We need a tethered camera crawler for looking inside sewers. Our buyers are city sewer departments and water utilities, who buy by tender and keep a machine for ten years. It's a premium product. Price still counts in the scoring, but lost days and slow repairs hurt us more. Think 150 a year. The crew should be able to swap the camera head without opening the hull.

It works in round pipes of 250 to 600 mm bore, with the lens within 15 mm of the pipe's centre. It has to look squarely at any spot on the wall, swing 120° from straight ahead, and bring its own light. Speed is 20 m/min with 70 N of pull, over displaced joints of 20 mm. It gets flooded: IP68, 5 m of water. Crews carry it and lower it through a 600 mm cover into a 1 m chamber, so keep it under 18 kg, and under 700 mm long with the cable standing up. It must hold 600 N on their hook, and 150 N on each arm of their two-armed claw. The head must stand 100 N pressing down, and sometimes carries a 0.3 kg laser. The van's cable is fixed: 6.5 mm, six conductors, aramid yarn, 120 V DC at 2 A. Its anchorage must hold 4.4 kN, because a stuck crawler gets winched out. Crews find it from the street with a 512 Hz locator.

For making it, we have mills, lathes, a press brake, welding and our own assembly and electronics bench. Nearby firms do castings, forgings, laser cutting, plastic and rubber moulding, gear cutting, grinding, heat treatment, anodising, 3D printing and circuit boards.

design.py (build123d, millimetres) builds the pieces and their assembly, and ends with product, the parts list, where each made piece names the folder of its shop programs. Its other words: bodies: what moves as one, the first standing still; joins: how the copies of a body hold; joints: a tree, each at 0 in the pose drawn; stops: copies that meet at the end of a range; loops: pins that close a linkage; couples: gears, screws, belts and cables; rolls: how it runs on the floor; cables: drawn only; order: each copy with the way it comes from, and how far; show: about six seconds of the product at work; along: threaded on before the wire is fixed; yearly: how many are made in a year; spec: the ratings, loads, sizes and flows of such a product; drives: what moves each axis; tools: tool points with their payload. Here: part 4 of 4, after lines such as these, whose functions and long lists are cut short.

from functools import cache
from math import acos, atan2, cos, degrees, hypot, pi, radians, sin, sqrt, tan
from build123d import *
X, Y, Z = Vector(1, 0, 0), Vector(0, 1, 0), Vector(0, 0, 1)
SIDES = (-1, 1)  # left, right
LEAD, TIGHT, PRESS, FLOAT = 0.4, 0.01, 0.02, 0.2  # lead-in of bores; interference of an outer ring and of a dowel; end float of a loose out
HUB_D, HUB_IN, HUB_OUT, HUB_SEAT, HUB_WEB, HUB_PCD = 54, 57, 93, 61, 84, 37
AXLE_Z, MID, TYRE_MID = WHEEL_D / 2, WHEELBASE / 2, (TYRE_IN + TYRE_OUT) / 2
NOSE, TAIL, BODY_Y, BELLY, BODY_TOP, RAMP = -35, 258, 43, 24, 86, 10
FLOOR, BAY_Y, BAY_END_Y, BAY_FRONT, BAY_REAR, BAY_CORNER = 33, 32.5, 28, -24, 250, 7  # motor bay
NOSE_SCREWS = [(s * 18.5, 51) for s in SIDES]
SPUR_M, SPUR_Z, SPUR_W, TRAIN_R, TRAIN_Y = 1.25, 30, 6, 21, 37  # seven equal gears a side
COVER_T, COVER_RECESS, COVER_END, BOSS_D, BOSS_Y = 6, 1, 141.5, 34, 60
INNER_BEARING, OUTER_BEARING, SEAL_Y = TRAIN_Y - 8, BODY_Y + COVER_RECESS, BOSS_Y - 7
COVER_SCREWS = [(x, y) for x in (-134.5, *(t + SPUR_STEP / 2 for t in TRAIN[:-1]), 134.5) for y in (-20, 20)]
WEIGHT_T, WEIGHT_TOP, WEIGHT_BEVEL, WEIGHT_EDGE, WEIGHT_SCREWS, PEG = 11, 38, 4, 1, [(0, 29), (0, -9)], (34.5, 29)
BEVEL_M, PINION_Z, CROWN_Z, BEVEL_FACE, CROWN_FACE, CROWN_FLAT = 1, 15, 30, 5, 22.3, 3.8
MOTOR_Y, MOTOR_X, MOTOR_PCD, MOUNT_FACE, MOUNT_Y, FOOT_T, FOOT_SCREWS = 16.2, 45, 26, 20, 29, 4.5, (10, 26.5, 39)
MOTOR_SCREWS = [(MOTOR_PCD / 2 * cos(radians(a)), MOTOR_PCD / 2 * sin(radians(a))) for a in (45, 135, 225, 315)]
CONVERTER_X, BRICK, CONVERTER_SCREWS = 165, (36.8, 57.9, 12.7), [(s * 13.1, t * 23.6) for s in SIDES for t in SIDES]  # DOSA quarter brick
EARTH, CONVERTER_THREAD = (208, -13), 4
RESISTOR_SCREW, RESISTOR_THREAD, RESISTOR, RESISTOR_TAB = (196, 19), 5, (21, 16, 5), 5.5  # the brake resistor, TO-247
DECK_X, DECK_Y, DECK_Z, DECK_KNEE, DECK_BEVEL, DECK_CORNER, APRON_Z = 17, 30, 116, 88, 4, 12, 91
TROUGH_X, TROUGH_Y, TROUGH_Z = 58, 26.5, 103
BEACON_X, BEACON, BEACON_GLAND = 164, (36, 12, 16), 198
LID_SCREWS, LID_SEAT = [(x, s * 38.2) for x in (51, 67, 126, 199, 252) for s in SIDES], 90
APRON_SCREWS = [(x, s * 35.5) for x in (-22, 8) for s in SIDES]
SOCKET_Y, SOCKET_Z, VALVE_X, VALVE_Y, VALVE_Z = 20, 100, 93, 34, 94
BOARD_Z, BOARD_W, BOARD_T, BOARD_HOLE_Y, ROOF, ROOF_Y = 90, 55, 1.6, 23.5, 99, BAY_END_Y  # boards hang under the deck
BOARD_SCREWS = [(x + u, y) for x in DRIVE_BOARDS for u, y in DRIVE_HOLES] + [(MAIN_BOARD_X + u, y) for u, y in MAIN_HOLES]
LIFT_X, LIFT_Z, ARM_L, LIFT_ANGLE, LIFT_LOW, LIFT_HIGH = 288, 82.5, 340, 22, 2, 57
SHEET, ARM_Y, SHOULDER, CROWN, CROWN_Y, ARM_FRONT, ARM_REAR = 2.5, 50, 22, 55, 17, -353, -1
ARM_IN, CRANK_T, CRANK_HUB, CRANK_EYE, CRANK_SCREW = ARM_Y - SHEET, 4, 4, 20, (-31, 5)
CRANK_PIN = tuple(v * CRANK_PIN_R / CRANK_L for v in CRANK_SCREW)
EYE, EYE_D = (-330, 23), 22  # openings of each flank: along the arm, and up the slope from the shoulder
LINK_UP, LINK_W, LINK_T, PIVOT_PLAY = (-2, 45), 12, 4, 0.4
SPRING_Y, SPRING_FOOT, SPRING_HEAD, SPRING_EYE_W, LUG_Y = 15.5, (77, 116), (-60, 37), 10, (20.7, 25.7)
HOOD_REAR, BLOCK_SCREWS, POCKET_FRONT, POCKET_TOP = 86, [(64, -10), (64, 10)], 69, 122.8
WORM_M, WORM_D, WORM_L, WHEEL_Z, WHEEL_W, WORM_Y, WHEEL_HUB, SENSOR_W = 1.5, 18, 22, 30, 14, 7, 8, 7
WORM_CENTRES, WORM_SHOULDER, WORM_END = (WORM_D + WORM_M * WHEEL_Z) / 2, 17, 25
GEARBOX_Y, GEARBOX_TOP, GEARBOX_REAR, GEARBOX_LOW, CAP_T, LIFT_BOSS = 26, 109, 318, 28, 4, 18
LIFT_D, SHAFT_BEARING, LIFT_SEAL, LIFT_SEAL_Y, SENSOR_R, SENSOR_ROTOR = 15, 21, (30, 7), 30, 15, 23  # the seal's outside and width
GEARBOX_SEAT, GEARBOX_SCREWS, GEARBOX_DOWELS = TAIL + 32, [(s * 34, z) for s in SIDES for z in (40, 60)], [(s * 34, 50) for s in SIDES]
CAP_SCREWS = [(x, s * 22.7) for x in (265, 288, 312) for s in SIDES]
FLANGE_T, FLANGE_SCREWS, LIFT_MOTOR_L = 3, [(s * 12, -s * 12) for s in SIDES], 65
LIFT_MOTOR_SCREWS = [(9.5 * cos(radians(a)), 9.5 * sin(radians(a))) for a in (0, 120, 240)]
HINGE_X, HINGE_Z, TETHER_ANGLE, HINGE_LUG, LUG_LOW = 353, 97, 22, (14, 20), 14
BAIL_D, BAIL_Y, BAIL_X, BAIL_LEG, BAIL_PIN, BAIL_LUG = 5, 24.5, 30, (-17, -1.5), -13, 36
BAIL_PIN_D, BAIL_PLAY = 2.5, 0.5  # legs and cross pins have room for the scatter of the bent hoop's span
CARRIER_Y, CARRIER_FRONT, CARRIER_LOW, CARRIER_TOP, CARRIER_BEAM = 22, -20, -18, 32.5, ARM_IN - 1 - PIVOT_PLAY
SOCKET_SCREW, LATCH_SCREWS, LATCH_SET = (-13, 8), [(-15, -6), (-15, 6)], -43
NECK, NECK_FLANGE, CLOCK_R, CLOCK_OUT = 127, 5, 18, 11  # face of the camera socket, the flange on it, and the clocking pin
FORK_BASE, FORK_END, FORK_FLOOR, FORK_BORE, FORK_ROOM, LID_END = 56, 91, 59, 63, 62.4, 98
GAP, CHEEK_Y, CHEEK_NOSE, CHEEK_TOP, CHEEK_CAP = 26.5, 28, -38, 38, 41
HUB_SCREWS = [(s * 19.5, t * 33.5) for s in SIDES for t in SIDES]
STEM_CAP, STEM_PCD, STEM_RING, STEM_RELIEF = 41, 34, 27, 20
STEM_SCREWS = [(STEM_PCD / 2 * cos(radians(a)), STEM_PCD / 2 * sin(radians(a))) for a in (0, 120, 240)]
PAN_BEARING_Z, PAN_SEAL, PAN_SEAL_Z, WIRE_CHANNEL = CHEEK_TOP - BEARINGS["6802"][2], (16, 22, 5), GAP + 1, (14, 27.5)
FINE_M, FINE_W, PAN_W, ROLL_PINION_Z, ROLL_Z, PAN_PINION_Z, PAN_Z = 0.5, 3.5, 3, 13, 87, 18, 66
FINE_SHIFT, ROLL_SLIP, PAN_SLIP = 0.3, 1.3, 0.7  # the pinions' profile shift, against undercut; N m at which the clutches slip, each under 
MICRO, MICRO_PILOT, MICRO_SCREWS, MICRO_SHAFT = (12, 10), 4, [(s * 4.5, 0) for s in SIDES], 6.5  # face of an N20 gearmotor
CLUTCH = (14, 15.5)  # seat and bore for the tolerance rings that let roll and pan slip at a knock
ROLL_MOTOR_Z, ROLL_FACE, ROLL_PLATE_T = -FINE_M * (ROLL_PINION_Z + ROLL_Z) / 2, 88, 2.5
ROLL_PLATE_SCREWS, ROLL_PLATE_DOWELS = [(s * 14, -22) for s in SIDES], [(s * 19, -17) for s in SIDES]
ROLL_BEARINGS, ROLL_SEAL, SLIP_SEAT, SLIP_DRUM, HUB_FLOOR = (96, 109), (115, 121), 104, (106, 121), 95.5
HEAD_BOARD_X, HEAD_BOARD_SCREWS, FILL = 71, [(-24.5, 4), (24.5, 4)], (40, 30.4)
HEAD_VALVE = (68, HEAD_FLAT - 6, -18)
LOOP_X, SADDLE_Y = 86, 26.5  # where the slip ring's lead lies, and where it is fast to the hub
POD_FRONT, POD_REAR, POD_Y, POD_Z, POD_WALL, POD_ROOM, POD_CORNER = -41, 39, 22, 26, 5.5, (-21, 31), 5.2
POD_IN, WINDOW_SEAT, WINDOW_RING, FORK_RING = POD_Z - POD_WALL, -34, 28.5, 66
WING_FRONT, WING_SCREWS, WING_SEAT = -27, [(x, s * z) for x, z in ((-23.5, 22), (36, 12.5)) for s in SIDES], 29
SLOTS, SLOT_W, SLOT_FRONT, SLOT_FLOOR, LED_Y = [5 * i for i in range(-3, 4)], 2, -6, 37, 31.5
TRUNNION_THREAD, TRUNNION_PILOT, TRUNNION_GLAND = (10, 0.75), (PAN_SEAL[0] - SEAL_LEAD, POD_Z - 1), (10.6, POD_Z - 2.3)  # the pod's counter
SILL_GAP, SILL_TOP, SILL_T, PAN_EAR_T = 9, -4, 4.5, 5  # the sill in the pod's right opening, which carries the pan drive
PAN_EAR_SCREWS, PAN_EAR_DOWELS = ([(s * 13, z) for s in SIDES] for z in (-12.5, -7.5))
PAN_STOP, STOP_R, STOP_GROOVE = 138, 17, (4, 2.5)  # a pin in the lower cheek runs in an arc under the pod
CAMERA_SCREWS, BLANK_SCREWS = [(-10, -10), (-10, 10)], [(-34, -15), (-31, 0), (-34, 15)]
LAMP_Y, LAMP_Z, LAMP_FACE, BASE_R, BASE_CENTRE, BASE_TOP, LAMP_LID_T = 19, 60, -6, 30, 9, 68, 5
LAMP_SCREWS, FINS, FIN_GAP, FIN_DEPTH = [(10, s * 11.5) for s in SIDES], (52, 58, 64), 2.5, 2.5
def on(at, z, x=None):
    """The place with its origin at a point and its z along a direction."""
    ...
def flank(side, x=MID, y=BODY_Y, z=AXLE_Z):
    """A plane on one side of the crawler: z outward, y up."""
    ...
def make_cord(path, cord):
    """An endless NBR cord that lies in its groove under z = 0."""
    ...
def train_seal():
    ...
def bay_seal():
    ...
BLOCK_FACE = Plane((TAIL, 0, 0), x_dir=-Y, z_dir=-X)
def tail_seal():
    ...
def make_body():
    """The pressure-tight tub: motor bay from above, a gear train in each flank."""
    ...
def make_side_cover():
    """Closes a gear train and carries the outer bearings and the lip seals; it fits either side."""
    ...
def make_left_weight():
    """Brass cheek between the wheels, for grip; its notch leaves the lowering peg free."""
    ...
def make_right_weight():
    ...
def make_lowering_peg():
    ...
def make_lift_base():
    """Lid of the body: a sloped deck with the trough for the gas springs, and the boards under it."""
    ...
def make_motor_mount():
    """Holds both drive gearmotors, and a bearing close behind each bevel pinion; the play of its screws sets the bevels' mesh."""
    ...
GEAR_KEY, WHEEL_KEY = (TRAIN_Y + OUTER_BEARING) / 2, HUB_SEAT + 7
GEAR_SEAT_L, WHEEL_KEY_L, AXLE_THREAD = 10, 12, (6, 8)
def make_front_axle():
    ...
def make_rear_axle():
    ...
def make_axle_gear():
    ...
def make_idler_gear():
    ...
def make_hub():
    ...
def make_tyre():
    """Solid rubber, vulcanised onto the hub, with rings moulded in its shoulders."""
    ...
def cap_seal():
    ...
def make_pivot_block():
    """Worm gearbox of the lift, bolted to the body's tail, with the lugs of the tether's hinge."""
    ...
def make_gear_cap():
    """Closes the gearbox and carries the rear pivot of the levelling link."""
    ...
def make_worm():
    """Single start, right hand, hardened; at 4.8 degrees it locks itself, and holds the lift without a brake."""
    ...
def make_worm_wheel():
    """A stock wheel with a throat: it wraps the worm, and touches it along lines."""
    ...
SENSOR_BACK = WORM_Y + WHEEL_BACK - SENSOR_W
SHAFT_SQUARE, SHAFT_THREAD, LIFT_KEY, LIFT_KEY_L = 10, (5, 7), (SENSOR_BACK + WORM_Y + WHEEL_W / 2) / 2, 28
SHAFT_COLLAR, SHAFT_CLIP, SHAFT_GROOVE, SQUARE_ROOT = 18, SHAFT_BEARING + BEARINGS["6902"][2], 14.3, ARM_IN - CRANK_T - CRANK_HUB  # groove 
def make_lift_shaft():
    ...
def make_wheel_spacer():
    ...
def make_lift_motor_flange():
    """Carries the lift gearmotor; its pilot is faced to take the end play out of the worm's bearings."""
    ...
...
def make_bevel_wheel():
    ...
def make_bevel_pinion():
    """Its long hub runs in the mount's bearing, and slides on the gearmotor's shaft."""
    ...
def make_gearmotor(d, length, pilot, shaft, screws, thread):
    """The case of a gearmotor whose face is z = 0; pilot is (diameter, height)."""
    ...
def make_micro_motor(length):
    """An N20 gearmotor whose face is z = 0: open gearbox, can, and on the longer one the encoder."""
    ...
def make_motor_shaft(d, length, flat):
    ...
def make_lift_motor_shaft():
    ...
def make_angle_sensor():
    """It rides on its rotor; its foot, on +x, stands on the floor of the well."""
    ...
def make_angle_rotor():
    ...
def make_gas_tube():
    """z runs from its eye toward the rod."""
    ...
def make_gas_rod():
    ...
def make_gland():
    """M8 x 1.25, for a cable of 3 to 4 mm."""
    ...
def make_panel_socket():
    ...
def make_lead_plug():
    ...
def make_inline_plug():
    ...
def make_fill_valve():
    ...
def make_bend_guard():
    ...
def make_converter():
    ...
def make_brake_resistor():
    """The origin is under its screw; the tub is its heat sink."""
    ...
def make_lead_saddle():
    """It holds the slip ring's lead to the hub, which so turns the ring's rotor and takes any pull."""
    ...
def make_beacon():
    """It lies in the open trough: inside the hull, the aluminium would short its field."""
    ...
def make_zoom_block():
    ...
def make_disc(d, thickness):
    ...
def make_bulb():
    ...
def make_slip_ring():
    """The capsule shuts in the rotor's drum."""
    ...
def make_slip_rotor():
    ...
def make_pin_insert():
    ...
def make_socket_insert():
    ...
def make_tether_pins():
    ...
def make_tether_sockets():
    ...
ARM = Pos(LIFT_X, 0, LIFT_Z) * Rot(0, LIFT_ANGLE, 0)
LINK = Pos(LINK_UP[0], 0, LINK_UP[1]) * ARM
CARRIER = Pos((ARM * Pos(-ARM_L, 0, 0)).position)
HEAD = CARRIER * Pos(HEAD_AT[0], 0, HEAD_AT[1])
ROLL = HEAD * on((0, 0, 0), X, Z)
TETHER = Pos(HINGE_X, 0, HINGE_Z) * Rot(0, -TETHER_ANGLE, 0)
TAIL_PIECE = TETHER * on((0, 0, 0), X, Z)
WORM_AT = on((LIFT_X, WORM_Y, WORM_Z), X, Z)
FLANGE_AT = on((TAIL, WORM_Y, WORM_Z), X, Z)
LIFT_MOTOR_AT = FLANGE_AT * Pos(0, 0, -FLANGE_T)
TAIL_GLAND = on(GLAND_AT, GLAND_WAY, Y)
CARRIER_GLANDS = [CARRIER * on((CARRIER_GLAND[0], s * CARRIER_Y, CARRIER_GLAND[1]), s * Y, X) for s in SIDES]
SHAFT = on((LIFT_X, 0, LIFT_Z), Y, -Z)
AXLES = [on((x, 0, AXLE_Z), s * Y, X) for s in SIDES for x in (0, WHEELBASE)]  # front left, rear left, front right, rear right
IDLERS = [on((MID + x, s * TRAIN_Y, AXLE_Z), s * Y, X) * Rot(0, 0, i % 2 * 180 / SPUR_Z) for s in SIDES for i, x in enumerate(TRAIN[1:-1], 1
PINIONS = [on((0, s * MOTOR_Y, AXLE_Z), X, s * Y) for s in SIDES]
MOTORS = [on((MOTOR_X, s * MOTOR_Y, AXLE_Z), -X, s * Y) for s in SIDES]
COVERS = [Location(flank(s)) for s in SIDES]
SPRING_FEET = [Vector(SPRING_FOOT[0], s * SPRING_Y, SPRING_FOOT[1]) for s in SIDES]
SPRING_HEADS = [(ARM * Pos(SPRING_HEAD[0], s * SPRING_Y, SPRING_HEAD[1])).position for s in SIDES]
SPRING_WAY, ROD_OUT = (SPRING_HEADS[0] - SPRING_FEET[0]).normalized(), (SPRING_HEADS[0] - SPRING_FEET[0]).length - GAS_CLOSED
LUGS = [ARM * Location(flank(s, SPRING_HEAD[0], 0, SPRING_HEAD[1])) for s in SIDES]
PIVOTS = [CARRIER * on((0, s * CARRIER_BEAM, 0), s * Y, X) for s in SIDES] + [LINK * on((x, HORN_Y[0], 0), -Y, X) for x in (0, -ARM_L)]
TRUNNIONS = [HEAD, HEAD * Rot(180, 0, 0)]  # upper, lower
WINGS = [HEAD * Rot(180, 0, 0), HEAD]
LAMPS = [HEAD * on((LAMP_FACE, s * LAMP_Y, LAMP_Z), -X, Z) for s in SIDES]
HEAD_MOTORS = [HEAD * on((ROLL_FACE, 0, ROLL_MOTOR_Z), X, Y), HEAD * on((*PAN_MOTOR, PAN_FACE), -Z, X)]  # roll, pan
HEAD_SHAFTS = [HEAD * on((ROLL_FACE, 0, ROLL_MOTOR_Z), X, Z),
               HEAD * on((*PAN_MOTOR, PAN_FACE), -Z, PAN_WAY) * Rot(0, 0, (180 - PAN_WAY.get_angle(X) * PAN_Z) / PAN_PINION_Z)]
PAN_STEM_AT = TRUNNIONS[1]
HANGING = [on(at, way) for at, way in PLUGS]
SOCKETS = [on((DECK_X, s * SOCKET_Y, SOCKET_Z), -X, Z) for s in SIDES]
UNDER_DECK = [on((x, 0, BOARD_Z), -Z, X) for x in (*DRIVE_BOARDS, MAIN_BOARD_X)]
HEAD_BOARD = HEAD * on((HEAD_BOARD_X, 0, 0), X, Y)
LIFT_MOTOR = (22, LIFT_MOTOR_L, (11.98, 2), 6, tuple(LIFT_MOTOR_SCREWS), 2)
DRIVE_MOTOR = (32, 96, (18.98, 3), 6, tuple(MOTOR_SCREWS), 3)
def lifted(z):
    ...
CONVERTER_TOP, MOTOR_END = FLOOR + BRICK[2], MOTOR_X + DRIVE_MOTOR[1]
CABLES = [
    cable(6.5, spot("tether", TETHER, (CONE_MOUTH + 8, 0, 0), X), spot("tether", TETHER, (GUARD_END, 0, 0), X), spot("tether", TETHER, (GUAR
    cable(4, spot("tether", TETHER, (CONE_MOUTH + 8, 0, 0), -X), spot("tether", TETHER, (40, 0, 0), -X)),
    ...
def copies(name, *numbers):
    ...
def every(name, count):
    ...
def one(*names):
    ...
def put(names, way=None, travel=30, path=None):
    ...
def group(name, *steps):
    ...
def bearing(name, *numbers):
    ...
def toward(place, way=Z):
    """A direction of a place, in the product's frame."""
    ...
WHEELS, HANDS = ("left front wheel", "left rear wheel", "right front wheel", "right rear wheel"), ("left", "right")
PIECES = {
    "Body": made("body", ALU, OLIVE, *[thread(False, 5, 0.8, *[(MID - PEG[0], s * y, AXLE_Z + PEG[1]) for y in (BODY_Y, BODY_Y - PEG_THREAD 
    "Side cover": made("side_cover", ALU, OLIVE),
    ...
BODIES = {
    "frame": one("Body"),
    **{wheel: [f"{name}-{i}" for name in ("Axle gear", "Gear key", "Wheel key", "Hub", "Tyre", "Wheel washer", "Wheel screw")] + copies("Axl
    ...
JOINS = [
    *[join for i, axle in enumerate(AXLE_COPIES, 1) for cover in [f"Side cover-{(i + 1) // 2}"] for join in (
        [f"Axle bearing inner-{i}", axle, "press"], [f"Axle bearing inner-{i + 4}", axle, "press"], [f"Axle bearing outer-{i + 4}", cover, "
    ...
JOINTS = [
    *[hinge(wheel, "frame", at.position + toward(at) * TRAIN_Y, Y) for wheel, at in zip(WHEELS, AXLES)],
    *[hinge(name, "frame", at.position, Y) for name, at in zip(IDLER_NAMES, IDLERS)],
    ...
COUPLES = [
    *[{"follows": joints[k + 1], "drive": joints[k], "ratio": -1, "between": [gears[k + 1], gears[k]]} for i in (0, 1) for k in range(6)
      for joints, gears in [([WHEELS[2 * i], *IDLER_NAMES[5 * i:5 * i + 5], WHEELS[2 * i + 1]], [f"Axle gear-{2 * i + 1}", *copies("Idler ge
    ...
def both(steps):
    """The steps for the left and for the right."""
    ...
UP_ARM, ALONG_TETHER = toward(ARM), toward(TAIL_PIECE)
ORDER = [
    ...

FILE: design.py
    group("head", put("Fork-1"), *both(lambda i, s: [put(f"Pan seal-{i}", -s * Z)]),
          group("pod", put("Pod-1"), put(every("Pan bracket dowel", 2), Y), put("Zoom block-1", path=[X * 12.5, -Y * 60]), put(every("Camera screw", 2) + every("Blanking screw", 3), Z),
                put("Window ring-1", -X), put("Window-1", -X), put("Window bezel-1", -X),
                group("pan wheel", put("Pan gear-1"), put("Pan clutch-1", Z), put("Pan gear hub-1", Z)), put("@pan wheel", -Y, 60)),
          put("@pod", -X, 100),
          *both(lambda i, s: [group(f"trunnion {i}", put(f"Trunnion-{i}"), put(f"Trunnion ring-{i}", s * Z), put(bearing("Pan bearing", i), -s * Z)), put(f"@trunnion {i}", -s * Z)]),
          put("Trunnion sleeve-1", Z), put(one("Pan stop pin", "Stem ring"), -Z), put("Pan stem-1", -Z, 40), put(every("Stem screw", 3), -Z), put("Pan clip-1", -Y, 50),
          group("pan drive", put("Pan bracket-1"), put(one("Head motor", "Head motor shaft"), Z), put(copies("Head motor screw", 3, 4), -Z), put("Pan pinion-1", -Z)),
          put("@pan drive", Y), put(every("Pan bracket screw", 2), Y),
          *both(lambda i, s: [put(f"Wing seal-{i}", s * Y), group(f"wing {i}", put(f"Lamp wing-{i}"), put(f"LED board-{i}", -X), put(f"Lamp lens-{i}", -X)), put(f"@wing {i}", s * Y),
                              put(copies("Wing screw", *range(4 * i - 3, 4 * i + 1)), s * Y)]),
          put("Head board-1", X, 40), put(every("Head board screw", 2), X, 40),
          group("roll drive", put("Roll motor plate-1"), put(one("Roll motor", "Roll motor shaft"), -X), put(every("Head motor screw", 2), X), put("Roll pinion-1", X)),
          put(every("Roll plate dowel", 2), X), put("@roll drive", X, 40), put(every("Roll plate screw", 2), X), put("Fork ring-1", X),
          group("neck", put("Roll spigot-1"), put(every("Spigot ring", 2), X), put("Clocking pin-1", X), put(one("Slip ring", "Slip ring rotor"), X, 60), put("Pin insert-1", X), put("Coupling nut-1", -X, 60),
                group("hub", put("Roll hub-1"), put(bearing("Roll bearing", 1), -X), put(bearing("Roll bearing", 2), X), put("Roll seal-1", X)), put("@hub", -X, 50),
                group("roll wheel", put("Roll gear-1"), put("Roll clutch-1", -X)), put("@roll wheel", -X), put(one("Roll clip", "Lead saddle"), -X)),
          put("@neck", X), put(every("Roll hub screw", 4), X), put("Fill screw-1", -Y), put("Fill valve-3", Y), put("Cheek seal-1", Z),
          group("lamps", put("Lamp base-1"), *[put(every(name, 2), -X, 40) for name in ("Lamp barrel", "Lamp sleeve", "Bulb", "Lamp gasket", "Lamp glass", "Lamp bezel")]),
          put("@lamps", Z), put("Lamp lid seal-1", Z), put("Lamp lid-1", Z), put(every("Lamp lid screw", 2), Z, 50)),
    put("@head", -X, 50), put("Latch block-1", Z), put(every("Latch block screw", 2) + one("Latch plunger"), Z),
    *both(lambda i, s: [put(f"In-line plug-{i}", -Y, 80)])[::-1],
    group("tether", put("Tether yoke-1"), *[put(name, ALONG_TETHER, 50) for name in one("Tether barrel", "Tether pins", "Tether key")], put("Bail-1", toward(TETHER), 50), put(every("Bail pin", 2), ALONG_TETHER, 40)),
    put("@tether", ALONG_TETHER, 60), *both(lambda i, s: [put(f"Hinge pin-{i}", s * Y)]),
    group("cable end", put("Tether plug-1"), put(one("Plug ring", "Tether sockets"), -ALONG_TETHER), *[put(name, ALONG_TETHER, 50) for name in one("Tether ring", "Tether wedge", "Tether cone", "Bend guard")]),
    put("@cable end", ALONG_TETHER, 40),
    put(every("Wheel key", 4), path=[X * 5, Z * 60]),
    *[step for k, at in enumerate(AXLES, 1) for step in (group(f"wheel {k}", put(f"Hub-{k}"), put(f"Tyre-{k}", toward(at), 45)), put(f"@wheel {k}", toward(at), 40),
                                                         put(f"Wheel washer-{k}", toward(at)), put(f"Wheel screw-{k}", toward(at)))],
]

product = {
    "name": "Sewer inspection crawler",
    "yearly": 150,
    "pieces": PIECES,
    "bodies": BODIES,
    "joins": JOINS,
    "joints": JOINTS,
    "couples": COUPLES,
    "loops": [{"between": ["link", "carrier"], "at": list(PIVOTS[3].position), "axis": list(Y)},
              *[{"between": [f"{hand} rod", "arm"], "at": list(at), "axis": list(Y)} for hand, at in zip(HANDS, SPRING_HEADS)]],
    "stops": [{"joint": "tether", "at": at, "between": one("Tether yoke", "Pivot block")} for at in (-TETHER_ANGLE, 90 - TETHER_ANGLE)],
    "drives": [
        *[{"joint": f"{hand} front wheel", "by": [f"Drive motor-{i}", f"Drive motor shaft-{i}"], "rated": 3.6, "peak": 5.4, "speed": 430} for i, hand in enumerate(HANDS, 1)],  # 84:1, 20 m/min on the tyres' shoulders in a 250 mm pipe
        # 1.2 N m into a 30:1 worm of 43% efficiency. There is no brake: the worm locks itself
        {"joint": "lift", "by": one("Lift motor", "Lift motor shaft"), "rated": 15, "peak": 22, "speed": 4, "brake": True},
        {"joint": "camera roll", "by": one("Roll motor", "Roll motor shaft"), "rated": 1, "peak": ROLL_SLIP, "speed": 30},  # 0.2 N m into 6.7:1
        {"joint": "pan", "by": one("Head motor", "Head motor shaft"), "rated": 0.5, "peak": PAN_SLIP, "speed": 30},  # 0.2 N m into 3.7:1
    ],
    "tools": [{"on": "Window-1", "at": list((HEAD * Pos(POD_FRONT, 0, 0)).position), "payload_kg": 0.3}],  # a clip-on laser
    "rolls": {"along": [-1, 0, 0], "wheels": [[wheel, f"Tyre-{i}"] for i, wheel in enumerate(WHEELS, 1)], "driven_by": WHEELS[0]},
    "cables": CABLES,
    "order": ORDER,
    "show": [{"light": True, "seconds": 0.3}, {"move": {"left front wheel": -300, "right front wheel": -300}, "seconds": 1.5}, {"move": {"lift": 30}, "seconds": 1.2}, {"move": {"pan": 90}, "seconds": 0.8},
             {"move": {"camera roll": 360}, "seconds": 1.8}, {"move": {"pan": -60}, "seconds": 0.8}, {"move": {"pan": 0, "lift": 0}, "seconds": 1}],
    "spec": {"grams": 15000, "volts": 120, "watts": 200, "ip": 68,
             "loads": [{"on": "Tether cone-1", "newtons": 4400, "way": list(ALONG_TETHER)}, {"on": "Bail-1", "newtons": 600, "way": list(ALONG_TETHER)},
                       *[{"on": peg, "newtons": 150, "way": list(Z)} for peg in every("Lowering peg", 2)], {"on": "Fork-1", "newtons": 100, "way": list(-Z)}]},
}


if __name__ == "__main__":
    cap, flat, grub = (lambda d, length, s=s: make_screw(s, d, length) for s in ("ISO4762", "ISO10642", "ISO4026"))
    assembly = Compound(children=[
        Pos(0, 0, 0) * make_body(),  # Body-1
        *[on((NOSE, y, z), -X) * flat(3, 6) for y, z in NOSE_SCREWS],  # Nose screw
        *[at * make_side_cover() for at in COVERS],  # Side cover
        *[at * make_cord(train_seal, 1.5) for at in COVERS],  # Side seal
        *[at * Pos(x, y, COVER_T) * flat(3, 12) for at in COVERS for x, y in COVER_SCREWS],  # Cover screw
        COVERS[0] * lifted(COVER_T) * make_left_weight(),  # Left weight-1
        COVERS[1] * lifted(COVER_T) * make_right_weight(),  # Right weight-1
        *[at * Pos(x, y, COVER_T + WEIGHT_T) * flat(5, 10) for at in COVERS for x, y in WEIGHT_SCREWS],  # Weight screw
        *[at * Pos(s * PEG[0], PEG[1], COVER_T) * make_lowering_peg() for s, at in zip(SIDES, COVERS)],  # Lowering peg
        *[at * make_front_axle() for at in AXLES[::2]],  # Front axle
        *[at * make_rear_axle() for at in AXLES[1::2]],  # Rear axle
        *[at * lifted(z) * make_bearing("6001", "inner") for z in (INNER_BEARING, OUTER_BEARING) for at in AXLES],  # Axle bearing inner
        *[at * lifted(z) * make_bearing("6001", "outer") for z in (INNER_BEARING, OUTER_BEARING) for at in AXLES],  # Axle bearing outer
        *[at * lifted(SEAL_Y) * make_lip_seal(15, 24, 7) for at in AXLES],  # Axle seal
        *[at * lifted(TRAIN_Y) * make_axle_gear() for at in AXLES],  # Axle gear
        *[at * lifted(GEAR_KEY) * make_key(12, 6, False) for at in AXLES],  # Gear key
        *[at * lifted(WHEEL_KEY) * make_key(12, WHEEL_KEY_L, True) for at in AXLES],  # Wheel key
        *[at * make_hub() for at in AXLES],  # Hub
        *[at * lifted(TYRE_MID) * make_tyre() for at in AXLES],  # Tyre
        *[at * lifted(HUB_WEB) * make_ring(6.4, 17, 3) for at in AXLES],  # Wheel washer
        *[at * lifted(HUB_WEB + 3) * cap(6, 12) for at in AXLES],  # Wheel screw
        *[at * lifted(MOTOR_Y) * make_bevel_wheel() for at in AXLES[::2]],  # Bevel wheel
        *[at * lifted(CROWN_FACE - 1) * make_clip(9.6, 13.6, 1, 0.2) for at in AXLES[::2]],  # Front axle clip
        *[at * lifted(INNER_BEARING - 1) * make_clip(11.5, 15.4, 1, 0.2) for at in AXLES[1::2]],  # Rear axle clip
        *[at * make_idler_gear() for at in IDLERS],  # Idler gear
        *[at * lifted(0.5) * make_ring(6.04, 9, 6) for at in IDLERS],  # Idler bush
        *[at * lifted(BAY_Y - TRAIN_Y) * make_dowel(6, 14) for at in IDLERS],  # Idler pin
        lifted(FLOOR) * make_motor_mount(),  # Motor mount-1
        *[Pos(x, 0, FLOOR + FOOT_T) * cap(4, 10) for x in FOOT_SCREWS],  # Mount screw
        Pos(*EARTH, FLOOR) * make_earth_lug(),  # Earth lug-1
        Pos(*EARTH, FLOOR + 0.8) * make_ring(4.3, 8, 0.5),  # Earth washer-1
        Pos(*EARTH, FLOOR + 1.3) * cap(4, 6),  # Earth screw-1
        *[at * make_gearmotor(*DRIVE_MOTOR) for at in MOTORS],  # Drive motor
        *[at * make_motor_shaft(6, 21, 2.5) for at in MOTORS],  # Drive motor shaft
        *[at * Pos(x, y, MOTOR_X - MOUNT_FACE) * cap(3, 30) for at in MOTORS for x, y in MOTOR_SCREWS],  # Motor screw
        *[at * make_bevel_pinion() for at in PINIONS],  # Bevel pinion
        *[at * lifted(MOUNT_FACE) * make_bearing("6801", "inner") for at in PINIONS],  # Pinion bearing inner
        *[at * lifted(MOUNT_FACE) * make_bearing("6801", "outer") for at in PINIONS],  # Pinion bearing outer
        Pos(CONVERTER_X, 0, FLOOR) * make_converter(),  # Converter-1
        *[Pos(CONVERTER_X + x, y, CONVERTER_TOP) * cap(3, 16) for x, y in CONVERTER_SCREWS],  # Converter screw
        Pos(*RESISTOR_SCREW, FLOOR) * make_brake_resistor(),  # Brake resistor-1
        Pos(*RESISTOR_SCREW, FLOOR + RESISTOR[2]) * cap(3, 10),  # Resistor screw-1
        Pos(BEACON_X, 0, TROUGH_Z) * make_beacon(),  # Beacon-1
        Pos(BEACON_GLAND, 0, TROUGH_Z) * make_gland(),  # Beacon gland-1
        Pos(0, 0, 0) * make_lift_base(),  # Lift base-1
        lifted(BODY_TOP) * make_cord(bay_seal, 1.5),  # Lid seal-1
        *[Pos(x, y, LID_SEAT) * cap(4, 12) for x, y in LID_SCREWS],  # Lid screw
        *[Pos(x, y, APRON_Z) * flat(4, 12) for x, y in APRON_SCREWS],  # Apron screw
        *[at * make_drive_board() for at in UNDER_DECK[:2]],  # Drive board
        UNDER_DECK[2] * make_main_board(),  # Main board-1
        *[on((x, y, BOARD_Z - BOARD_T), -Z) * cap(3, 6) for x, y in BOARD_SCREWS],  # Board screw
        *[Location(flank(s, VALVE_X, VALVE_Y, VALVE_Z)) * make_fill_valve() for s in SIDES],  # Fill valve
        *[at * make_panel_socket() for at in SOCKETS],  # Panel socket
        *[at * make_lead_plug() for at in SOCKETS],  # Lead plug
        *[at * make_inline_plug() for at in HANGING],  # In-line plug
        *[Pos(x, y, TROUGH_Z - 0.4) * make_o_ring(5, 1.5) for x, y in BLOCK_SCREWS],  # Block ring
        Pos(0, 0, 0) * make_spring_block(),  # Spring block-1
        *[on((x, y, ROOF), -Z) * cap(4, 12) for x, y in BLOCK_SCREWS],  # Spring block screw
        on((SPRING_FOOT[0], -25, SPRING_FOOT[1]), Y) * make_dowel(6, 50),  # Spring pin-1
        on((HOOD_REAR, 0, SPRING_FOOT[1]), X) * grub(4, 6),  # Spring pin screw-1
        *[on(at, SPRING_WAY, Y.cross(SPRING_WAY)) * make_gas_tube() for at in SPRING_FEET],  # Gas spring
        *[on(at, SPRING_WAY, Y.cross(SPRING_WAY)) * make_gas_rod() for at in SPRING_HEADS],  # Gas spring rod
        Pos(0, 0, 0) * make_pivot_block(),  # Pivot block-1
        Location(BLOCK_FACE) * make_cord(tail_seal, 1.5),  # Tail seal-1
        *[on((GEARBOX_SEAT, y, z), X) * cap(5, 40) for y, z in GEARBOX_SCREWS],  # Pivot block screw
        *[on((TAIL - 5, y, z), X) * make_dowel(4, 10) for y, z in GEARBOX_DOWELS],  # Pivot block dowel
        Pos(0, 0, 0) * make_gear_cap(),  # Gear cap-1
        lifted(GEARBOX_TOP) * make_cord(cap_seal, 1.5),  # Cap seal-1
        *[Pos(x, y, GEARBOX_TOP + CAP_T) * flat(3, 10) for x, y in CAP_SCREWS],  # Cap screw
        WORM_AT * make_worm(),  # Worm-1
        WORM_AT * lifted(-WORM_END) * make_bearing("7000", "inner"),  # Worm bearing inner-1
        WORM_AT * lifted(-WORM_END) * make_bearing("7000", "outer"),  # Worm bearing outer-1
        WORM_AT * lifted(WORM_SHOULDER) * make_bearing("7000", "inner"),  # Worm end bearing inner-1
        WORM_AT * lifted(WORM_SHOULDER) * make_bearing("7000", "outer"),  # Worm end bearing outer-1
        FLANGE_AT * make_lift_motor_flange(),  # Lift motor flange-1
        *[FLANGE_AT * on((x, y, -FLANGE_T), -Z) * cap(3, 8) for x, y in FLANGE_SCREWS],  # Flange screw
        LIFT_MOTOR_AT * make_gearmotor(*LIFT_MOTOR),  # Lift motor-1
        LIFT_MOTOR_AT * make_lift_motor_shaft(),  # Lift motor shaft-1
        *[FLANGE_AT * Pos(x, y, 0) * flat(2, 6) for x, y in LIFT_MOTOR_SCREWS],  # Lift motor screw
        SHAFT * make_lift_shaft(),  # Lift shaft-1
        SHAFT * lifted(WORM_Y) * make_worm_wheel(),  # Worm wheel-1
        SHAFT * lifted(SENSOR_BACK) * make_angle_sensor(),  # Angle sensor-1
        SHAFT * lifted(SENSOR_BACK) * make_angle_rotor(),  # Angle sensor rotor-1
        SHAFT * lifted(LIFT_KEY) * make_key(LIFT_D, LIFT_KEY_L, True),  # Lift key-1
        SHAFT * make_wheel_spacer(),  # Wheel spacer-1
        *[on((LIFT_X, s * SHAFT_BEARING, LIFT_Z), s * Y) * make_bearing("6902", "inner") for s in SIDES],  # Lift bearing inner
        *[on((LIFT_X, s * SHAFT_BEARING, LIFT_Z), s * Y) * make_bearing("6902", "outer") for s in SIDES],  # Lift bearing outer
        *[on((LIFT_X, s * SHAFT_CLIP, LIFT_Z), s * Y) * make_clip(SHAFT_GROOVE, 18.7, 1, 0.2) for s in SIDES],  # Lift clip
        *[on((LIFT_X, s * LIFT_SEAL_Y, LIFT_Z), s * Y) * make_lip_seal(LIFT_D, *LIFT_SEAL) for s in SIDES],  # Lift seal
        *[ARM * on((0, s * (ARM_IN - CRANK_T), 0), s * Y, (CRANK_SCREW[0], 0, CRANK_SCREW[1])) * make_lift_crank() for s in SIDES],  # Lift crank
        ARM * make_arm(),  # Arm-1
        *[ARM * on((0, s * ARM_IN, 0), s * Y) * make_arm_screw() for s in SIDES],  # Arm screw
        *[ARM * on((CRANK_PIN[0], s * ARM_Y, CRANK_PIN[1]), -s * Y) * make_crank_pin() for s in SIDES],  # Crank pin
        *[ARM * on((CRANK_SCREW[0], s * ARM_Y, CRANK_SCREW[1]), s * Y) * cap(4, 6) for s in SIDES],  # Crank screw
        *[ARM * Location(arm_flank(s, *EYE)) * make_arm_eye() for s in SIDES],  # Arm eye
        *[at * make_spring_lug() for at in LUGS],  # Spring lug
        *[at * make_spring_stud() for at in LUGS],  # Spring stud
        *[at * lifted(STUD_CLIP + 0.03) * Rot(0, 0, 90) * make_clip(5, 11, 0.7) for at in LUGS],  # Stud clip
        LINK * on((0, LINK_T / 2, 0), -Y, X) * make_level_link(),  # Level link-1
        *[at * lifted(PIVOT_PLAY) * make_pivot_bush(SHEET) for at in PIVOTS[:2]],  # Pivot bush
        *[at * make_pivot_pin() for at in PIVOTS[:2]],  # Pivot pin
        *[at * lifted(PIVOT_PLAY) * make_pivot_bush(LINK_T) for at in PIVOTS[2:]],  # Link bush
        *[at * make_link_pin() for at in PIVOTS[2:]],  # Link pin
        TAIL_GLAND * make_gland(),  # Gland-1
        *[at * make_gland() for at in CARRIER_GLANDS],  # Gland
        TETHER * make_tether_yoke(),  # Tether yoke-1
        *[TETHER * on((0, 0, 0), s * Y, X) * make_hinge_pin() for s in SIDES],  # Hinge pin
        TETHER * make_bail(),  # Bail-1
        *[TETHER * on((BAIL_LUG, s * BAIL_Y, BAIL_PIN), -X) * make_dowel(BAIL_PIN_D, 12) for s in SIDES],  # Bail pin
        TAIL_PIECE * make_tether_barrel(),  # Tether barrel-1

        TAIL_PIECE * Pos(KEY_R, 0, SOCKET_FLOOR + KEY_OUT - 18) * make_dowel(KEY_D, 18),  # Tether key-1
        TAIL_PIECE * make_tether_pins(),  # Tether pins-1
        TAIL_PIECE * make_tether_plug(),  # Tether plug-1
        TAIL_PIECE * lifted(PLUG_RING) * make_o_ring(19.5, 1.5),  # Plug ring-1
        TAIL_PIECE * make_tether_sockets(),  # Tether sockets-1
        TAIL_PIECE * make_tether_ring(),  # Tether ring-1
        TAIL_PIECE * make_tether_cone(),  # Tether cone-1
        TAIL_PIECE * make_tether_wedge(),  # Tether wedge-1
        TAIL_PIECE * make_bend_guard(),  # Bend guard-1
        CARRIER * make_carrier(),  # Carrier-1
        CARRIER * lifted(CARRIER_TOP) * make_latch_block(),  # Latch block-1
        *[CARRIER * Pos(x, y, CARRIER_TOP + 8) * flat(3, 12) for x, y in LATCH_SCREWS],  # Latch block screw
        CARRIER * Pos(LATCH_SET, 0, CARRIER_TOP) * make_plunger(),  # Latch plunger-1
        ROLL * make_camera_socket(),  # Camera socket-1
        *[CARRIER * on((SOCKET_SCREW[0], s * 22.5, SOCKET_SCREW[1]), s * Y) * cap(5, 6) for s in SIDES],  # Socket screw
        ROLL * Pos(CLOCK_R, 0, NECK_BACK) * make_dowel(3, NECK_FLANGE + CLOCK_OUT),  # Clocking pin-1
        ROLL * make_socket_insert(),  # Socket insert-1
        ROLL * make_pin_insert(),  # Pin insert-1
        ROLL * make_coupling_nut(),  # Coupling nut-1
        ROLL * make_roll_spigot(),  # Roll spigot-1
        *[ROLL * lifted(z) * make_o_ring(27.5, 1.5) for z in NECK_RINGS],  # Spigot ring
        ROLL * make_slip_ring(),  # Slip ring-1
        ROLL * make_slip_rotor(),  # Slip ring rotor-1
        ROLL * lifted(FORK_END + 0.25) * make_ring(CLUTCH[0] - PRESS, CLUTCH[1] + PRESS, 4.5),  # Roll clutch-1
        ROLL * make_roll_gear(),  # Roll gear-1
        ROLL * lifted(FORK_END - 1) * make_clip(13.4, 17.6, 1, 0.2),  # Roll clip-1
        *[ROLL * lifted(z) * make_bearing("6803", "inner") for z in ROLL_BEARINGS],  # Roll bearing inner
        *[ROLL * lifted(z) * make_bearing("6803", "outer") for z in ROLL_BEARINGS],  # Roll bearing outer
        ROLL * lifted(ROLL_SEAL[0]) * make_lip_seal(20, 28, 6),  # Roll seal-1
        ROLL * make_roll_hub(),  # Roll hub-1
        HEAD * on((HUB_FLOOR, SADDLE_Y, 0), -X, Z) * make_lead_saddle(),  # Lead saddle-1
        *[HEAD * on((LID_END, y, z), X) * flat(3, 12) for y, z in HUB_SCREWS],  # Roll hub screw
        ROLL * lifted(FORK_END - 0.4) * make_o_ring(FORK_RING, 1.5),  # Fork ring-1
        HEAD * make_fork(),  # Fork-1
        HEAD * on((FILL[0], -CHEEK_Y, FILL[1]), -Y) * cap(3, 5),  # Fill screw-1
        HEAD * on(HEAD_VALVE, Y) * make_fill_valve(),  # Fill valve-3
        *[HEAD * on((ROLL_FACE + ROLL_PLATE_T - 6, y, z), X) * make_dowel(2.5, 6) for y, z in ROLL_PLATE_DOWELS],  # Roll plate dowel
        HEAD * on((ROLL_FACE, 0, 0), X, Y) * make_roll_motor_plate(),  # Roll motor plate-1
        *[HEAD * on((ROLL_FACE + ROLL_PLATE_T, y, z), X) * cap(2.5, 6) for y, z in ROLL_PLATE_SCREWS],  # Roll plate screw
        HEAD_MOTORS[0] * make_micro_motor(26),  # Roll motor-1
        HEAD_MOTORS[1] * make_micro_motor(32),  # Head motor-1
        HEAD_SHAFTS[0] * make_motor_shaft(3, MICRO_SHAFT, 1),  # Roll motor shaft-1
        HEAD_SHAFTS[1] * make_motor_shaft(3, MICRO_SHAFT, 1),  # Head motor shaft-1
        HEAD_SHAFTS[0] * lifted(MICRO_SHAFT - FINE_W) * make_roll_pinion(),  # Roll pinion-1
        HEAD_SHAFTS[1] * lifted(MICRO_SHAFT - FINE_W) * make_pan_pinion(),  # Pan pinion-1
        *[at * Pos(x, y, 2.5) * flat(1.6, 4) for at in HEAD_MOTORS for x, y in MICRO_SCREWS],  # Head motor screw
        HEAD_BOARD * make_head_board(),  # Head board-1
        *[HEAD_BOARD * Pos(x, y, BOARD_T) * cap(2.5, 6) for x, y in HEAD_BOARD_SCREWS],  # Head board screw
        *[at * make_trunnion() for at in TRUNNIONS],  # Trunnion
        *[at * lifted(TRUNNION_GLAND[1] + 0.6) * make_o_ring(TRUNNION_RING, 1) for at in TRUNNIONS],  # Trunnion ring
        *[at * lifted(PAN_SEAL_Z) * make_lip_seal(*PAN_SEAL) for at in TRUNNIONS],  # Pan seal
        HEAD * lifted(POD_IN) * make_ring(5.5, 6.7, 17),  # Trunnion sleeve-1
        *[at * lifted(PAN_BEARING_Z) * make_bearing("6802", "inner") for at in TRUNNIONS],  # Pan bearing inner
        *[at * lifted(PAN_BEARING_Z) * make_bearing("6802", "outer") for at in TRUNNIONS],  # Pan bearing outer
        PAN_STEM_AT * make_pan_stem(),  # Pan stem-1
        PAN_STEM_AT * lifted(CHEEK_TOP - 0.25) * make_o_ring(STEM_RING, 1),  # Stem ring-1
        *[PAN_STEM_AT * Pos(x, y, CHEEK_CAP) * flat(2.5, 8) for x, y in STEM_SCREWS],  # Stem screw
        PAN_STEM_AT * lifted(PAN_CLIP_Z) * make_pan_gear_hub(),  # Pan gear hub-1
        PAN_STEM_AT * lifted(PAN_CLIP_Z) * make_ring(CLUTCH[0] - PRESS, CLUTCH[1] + PRESS, PAN_W),  # Pan clutch-1
        PAN_STEM_AT * lifted(PAN_CLIP_Z) * make_pan_gear(),  # Pan gear-1
        HEAD * Pos(-STOP_R, 0, -CHEEK_TOP) * make_dowel(3, 14),  # Pan stop pin-1
        PAN_STEM_AT * lifted(PAN_CLIP_Z - 0.7) * Rot(0, 0, -90) * make_clip(4, 9, 0.7),  # Pan clip-1
        HEAD * make_pod(),  # Pod-1
        HEAD * make_pan_bracket(),  # Pan bracket-1
        *[HEAD * on((x, POD_Y - SILL_T, z), Y) * make_dowel(2.5, 8) for x, z in PAN_EAR_DOWELS],  # Pan bracket dowel
        *[HEAD * on((x, POD_Y + PAN_EAR_T, z), Y) * cap(2.5, 10) for x, z in PAN_EAR_SCREWS],  # Pan bracket screw
        HEAD * make_zoom_block(),  # Zoom block-1
        *[HEAD * Pos(x, y, POD_Z) * flat(2.5, 10) for x, y in CAMERA_SCREWS],  # Camera screw
        *[HEAD * Pos(x, y, POD_Z) * flat(2.5, 6) for x, y in BLANK_SCREWS],  # Blanking screw
        HEAD * on((WINDOW_SEAT + 0.4, 0, 0), -X) * make_o_ring(WINDOW_RING, 1.5),  # Window ring-1
        HEAD * on((WINDOW_SEAT, 0, 0), -X) * make_disc(34.8, 3),  # Window-1
        HEAD * on((WINDOW_SEAT - 3, 0, 0), -X, Z) * make_window_bezel(),  # Window bezel-1
        *[at * make_lamp_wing() for at in WINGS],  # Lamp wing
        *[at * on((0, POD_Y, 0), Y, X) * make_cord(pod_seal, 1) for at in WINGS],  # Wing seal
        *[at * on((x, WING_SEAT, z), Y) * cap(2.5, 12) for at in WINGS for x, z in WING_SCREWS],  # Wing screw
        *[at * on((LED_SEAT, LED_Y, 0), -X, -Y) * make_led_board() for at in WINGS],  # LED board
        *[at * on((WING_FRONT + 2, LED_Y, 0), -X, -Y) * make_lamp_lens() for at in WINGS],  # Lamp lens
        HEAD * make_lamp_base(),  # Lamp base-1
        HEAD * lifted(CHEEK_TOP) * make_cord(cheek_seal, 1.5),  # Cheek seal-1
        HEAD * lifted(BASE_TOP) * make_cord(lamp_seal, 1.5),  # Lamp lid seal-1
        HEAD * lifted(BASE_TOP) * make_lamp_lid(),  # Lamp lid-1
        *[HEAD * Pos(x, y, BASE_TOP + LAMP_LID_T) * flat(3, 40) for x, y in LAMP_SCREWS],  # Lamp lid screw
        *[at * make_lamp_barrel() for at in LAMPS],  # Lamp barrel
        *[at * lifted(-7) * make_ring(5.5, 6.7, 11) for at in LAMPS],  # Lamp sleeve
        *[at * make_bulb() for at in LAMPS],  # Bulb
        *[at * lifted(28.9) * make_ring(23.5, 29.5, 1) for at in LAMPS],  # Lamp gasket
        *[at * lifted(29.8) * make_disc(29.6, 2) for at in LAMPS],  # Lamp glass
        *[at * make_lamp_bezel() for at in LAMPS],  # Lamp bezel
    ])
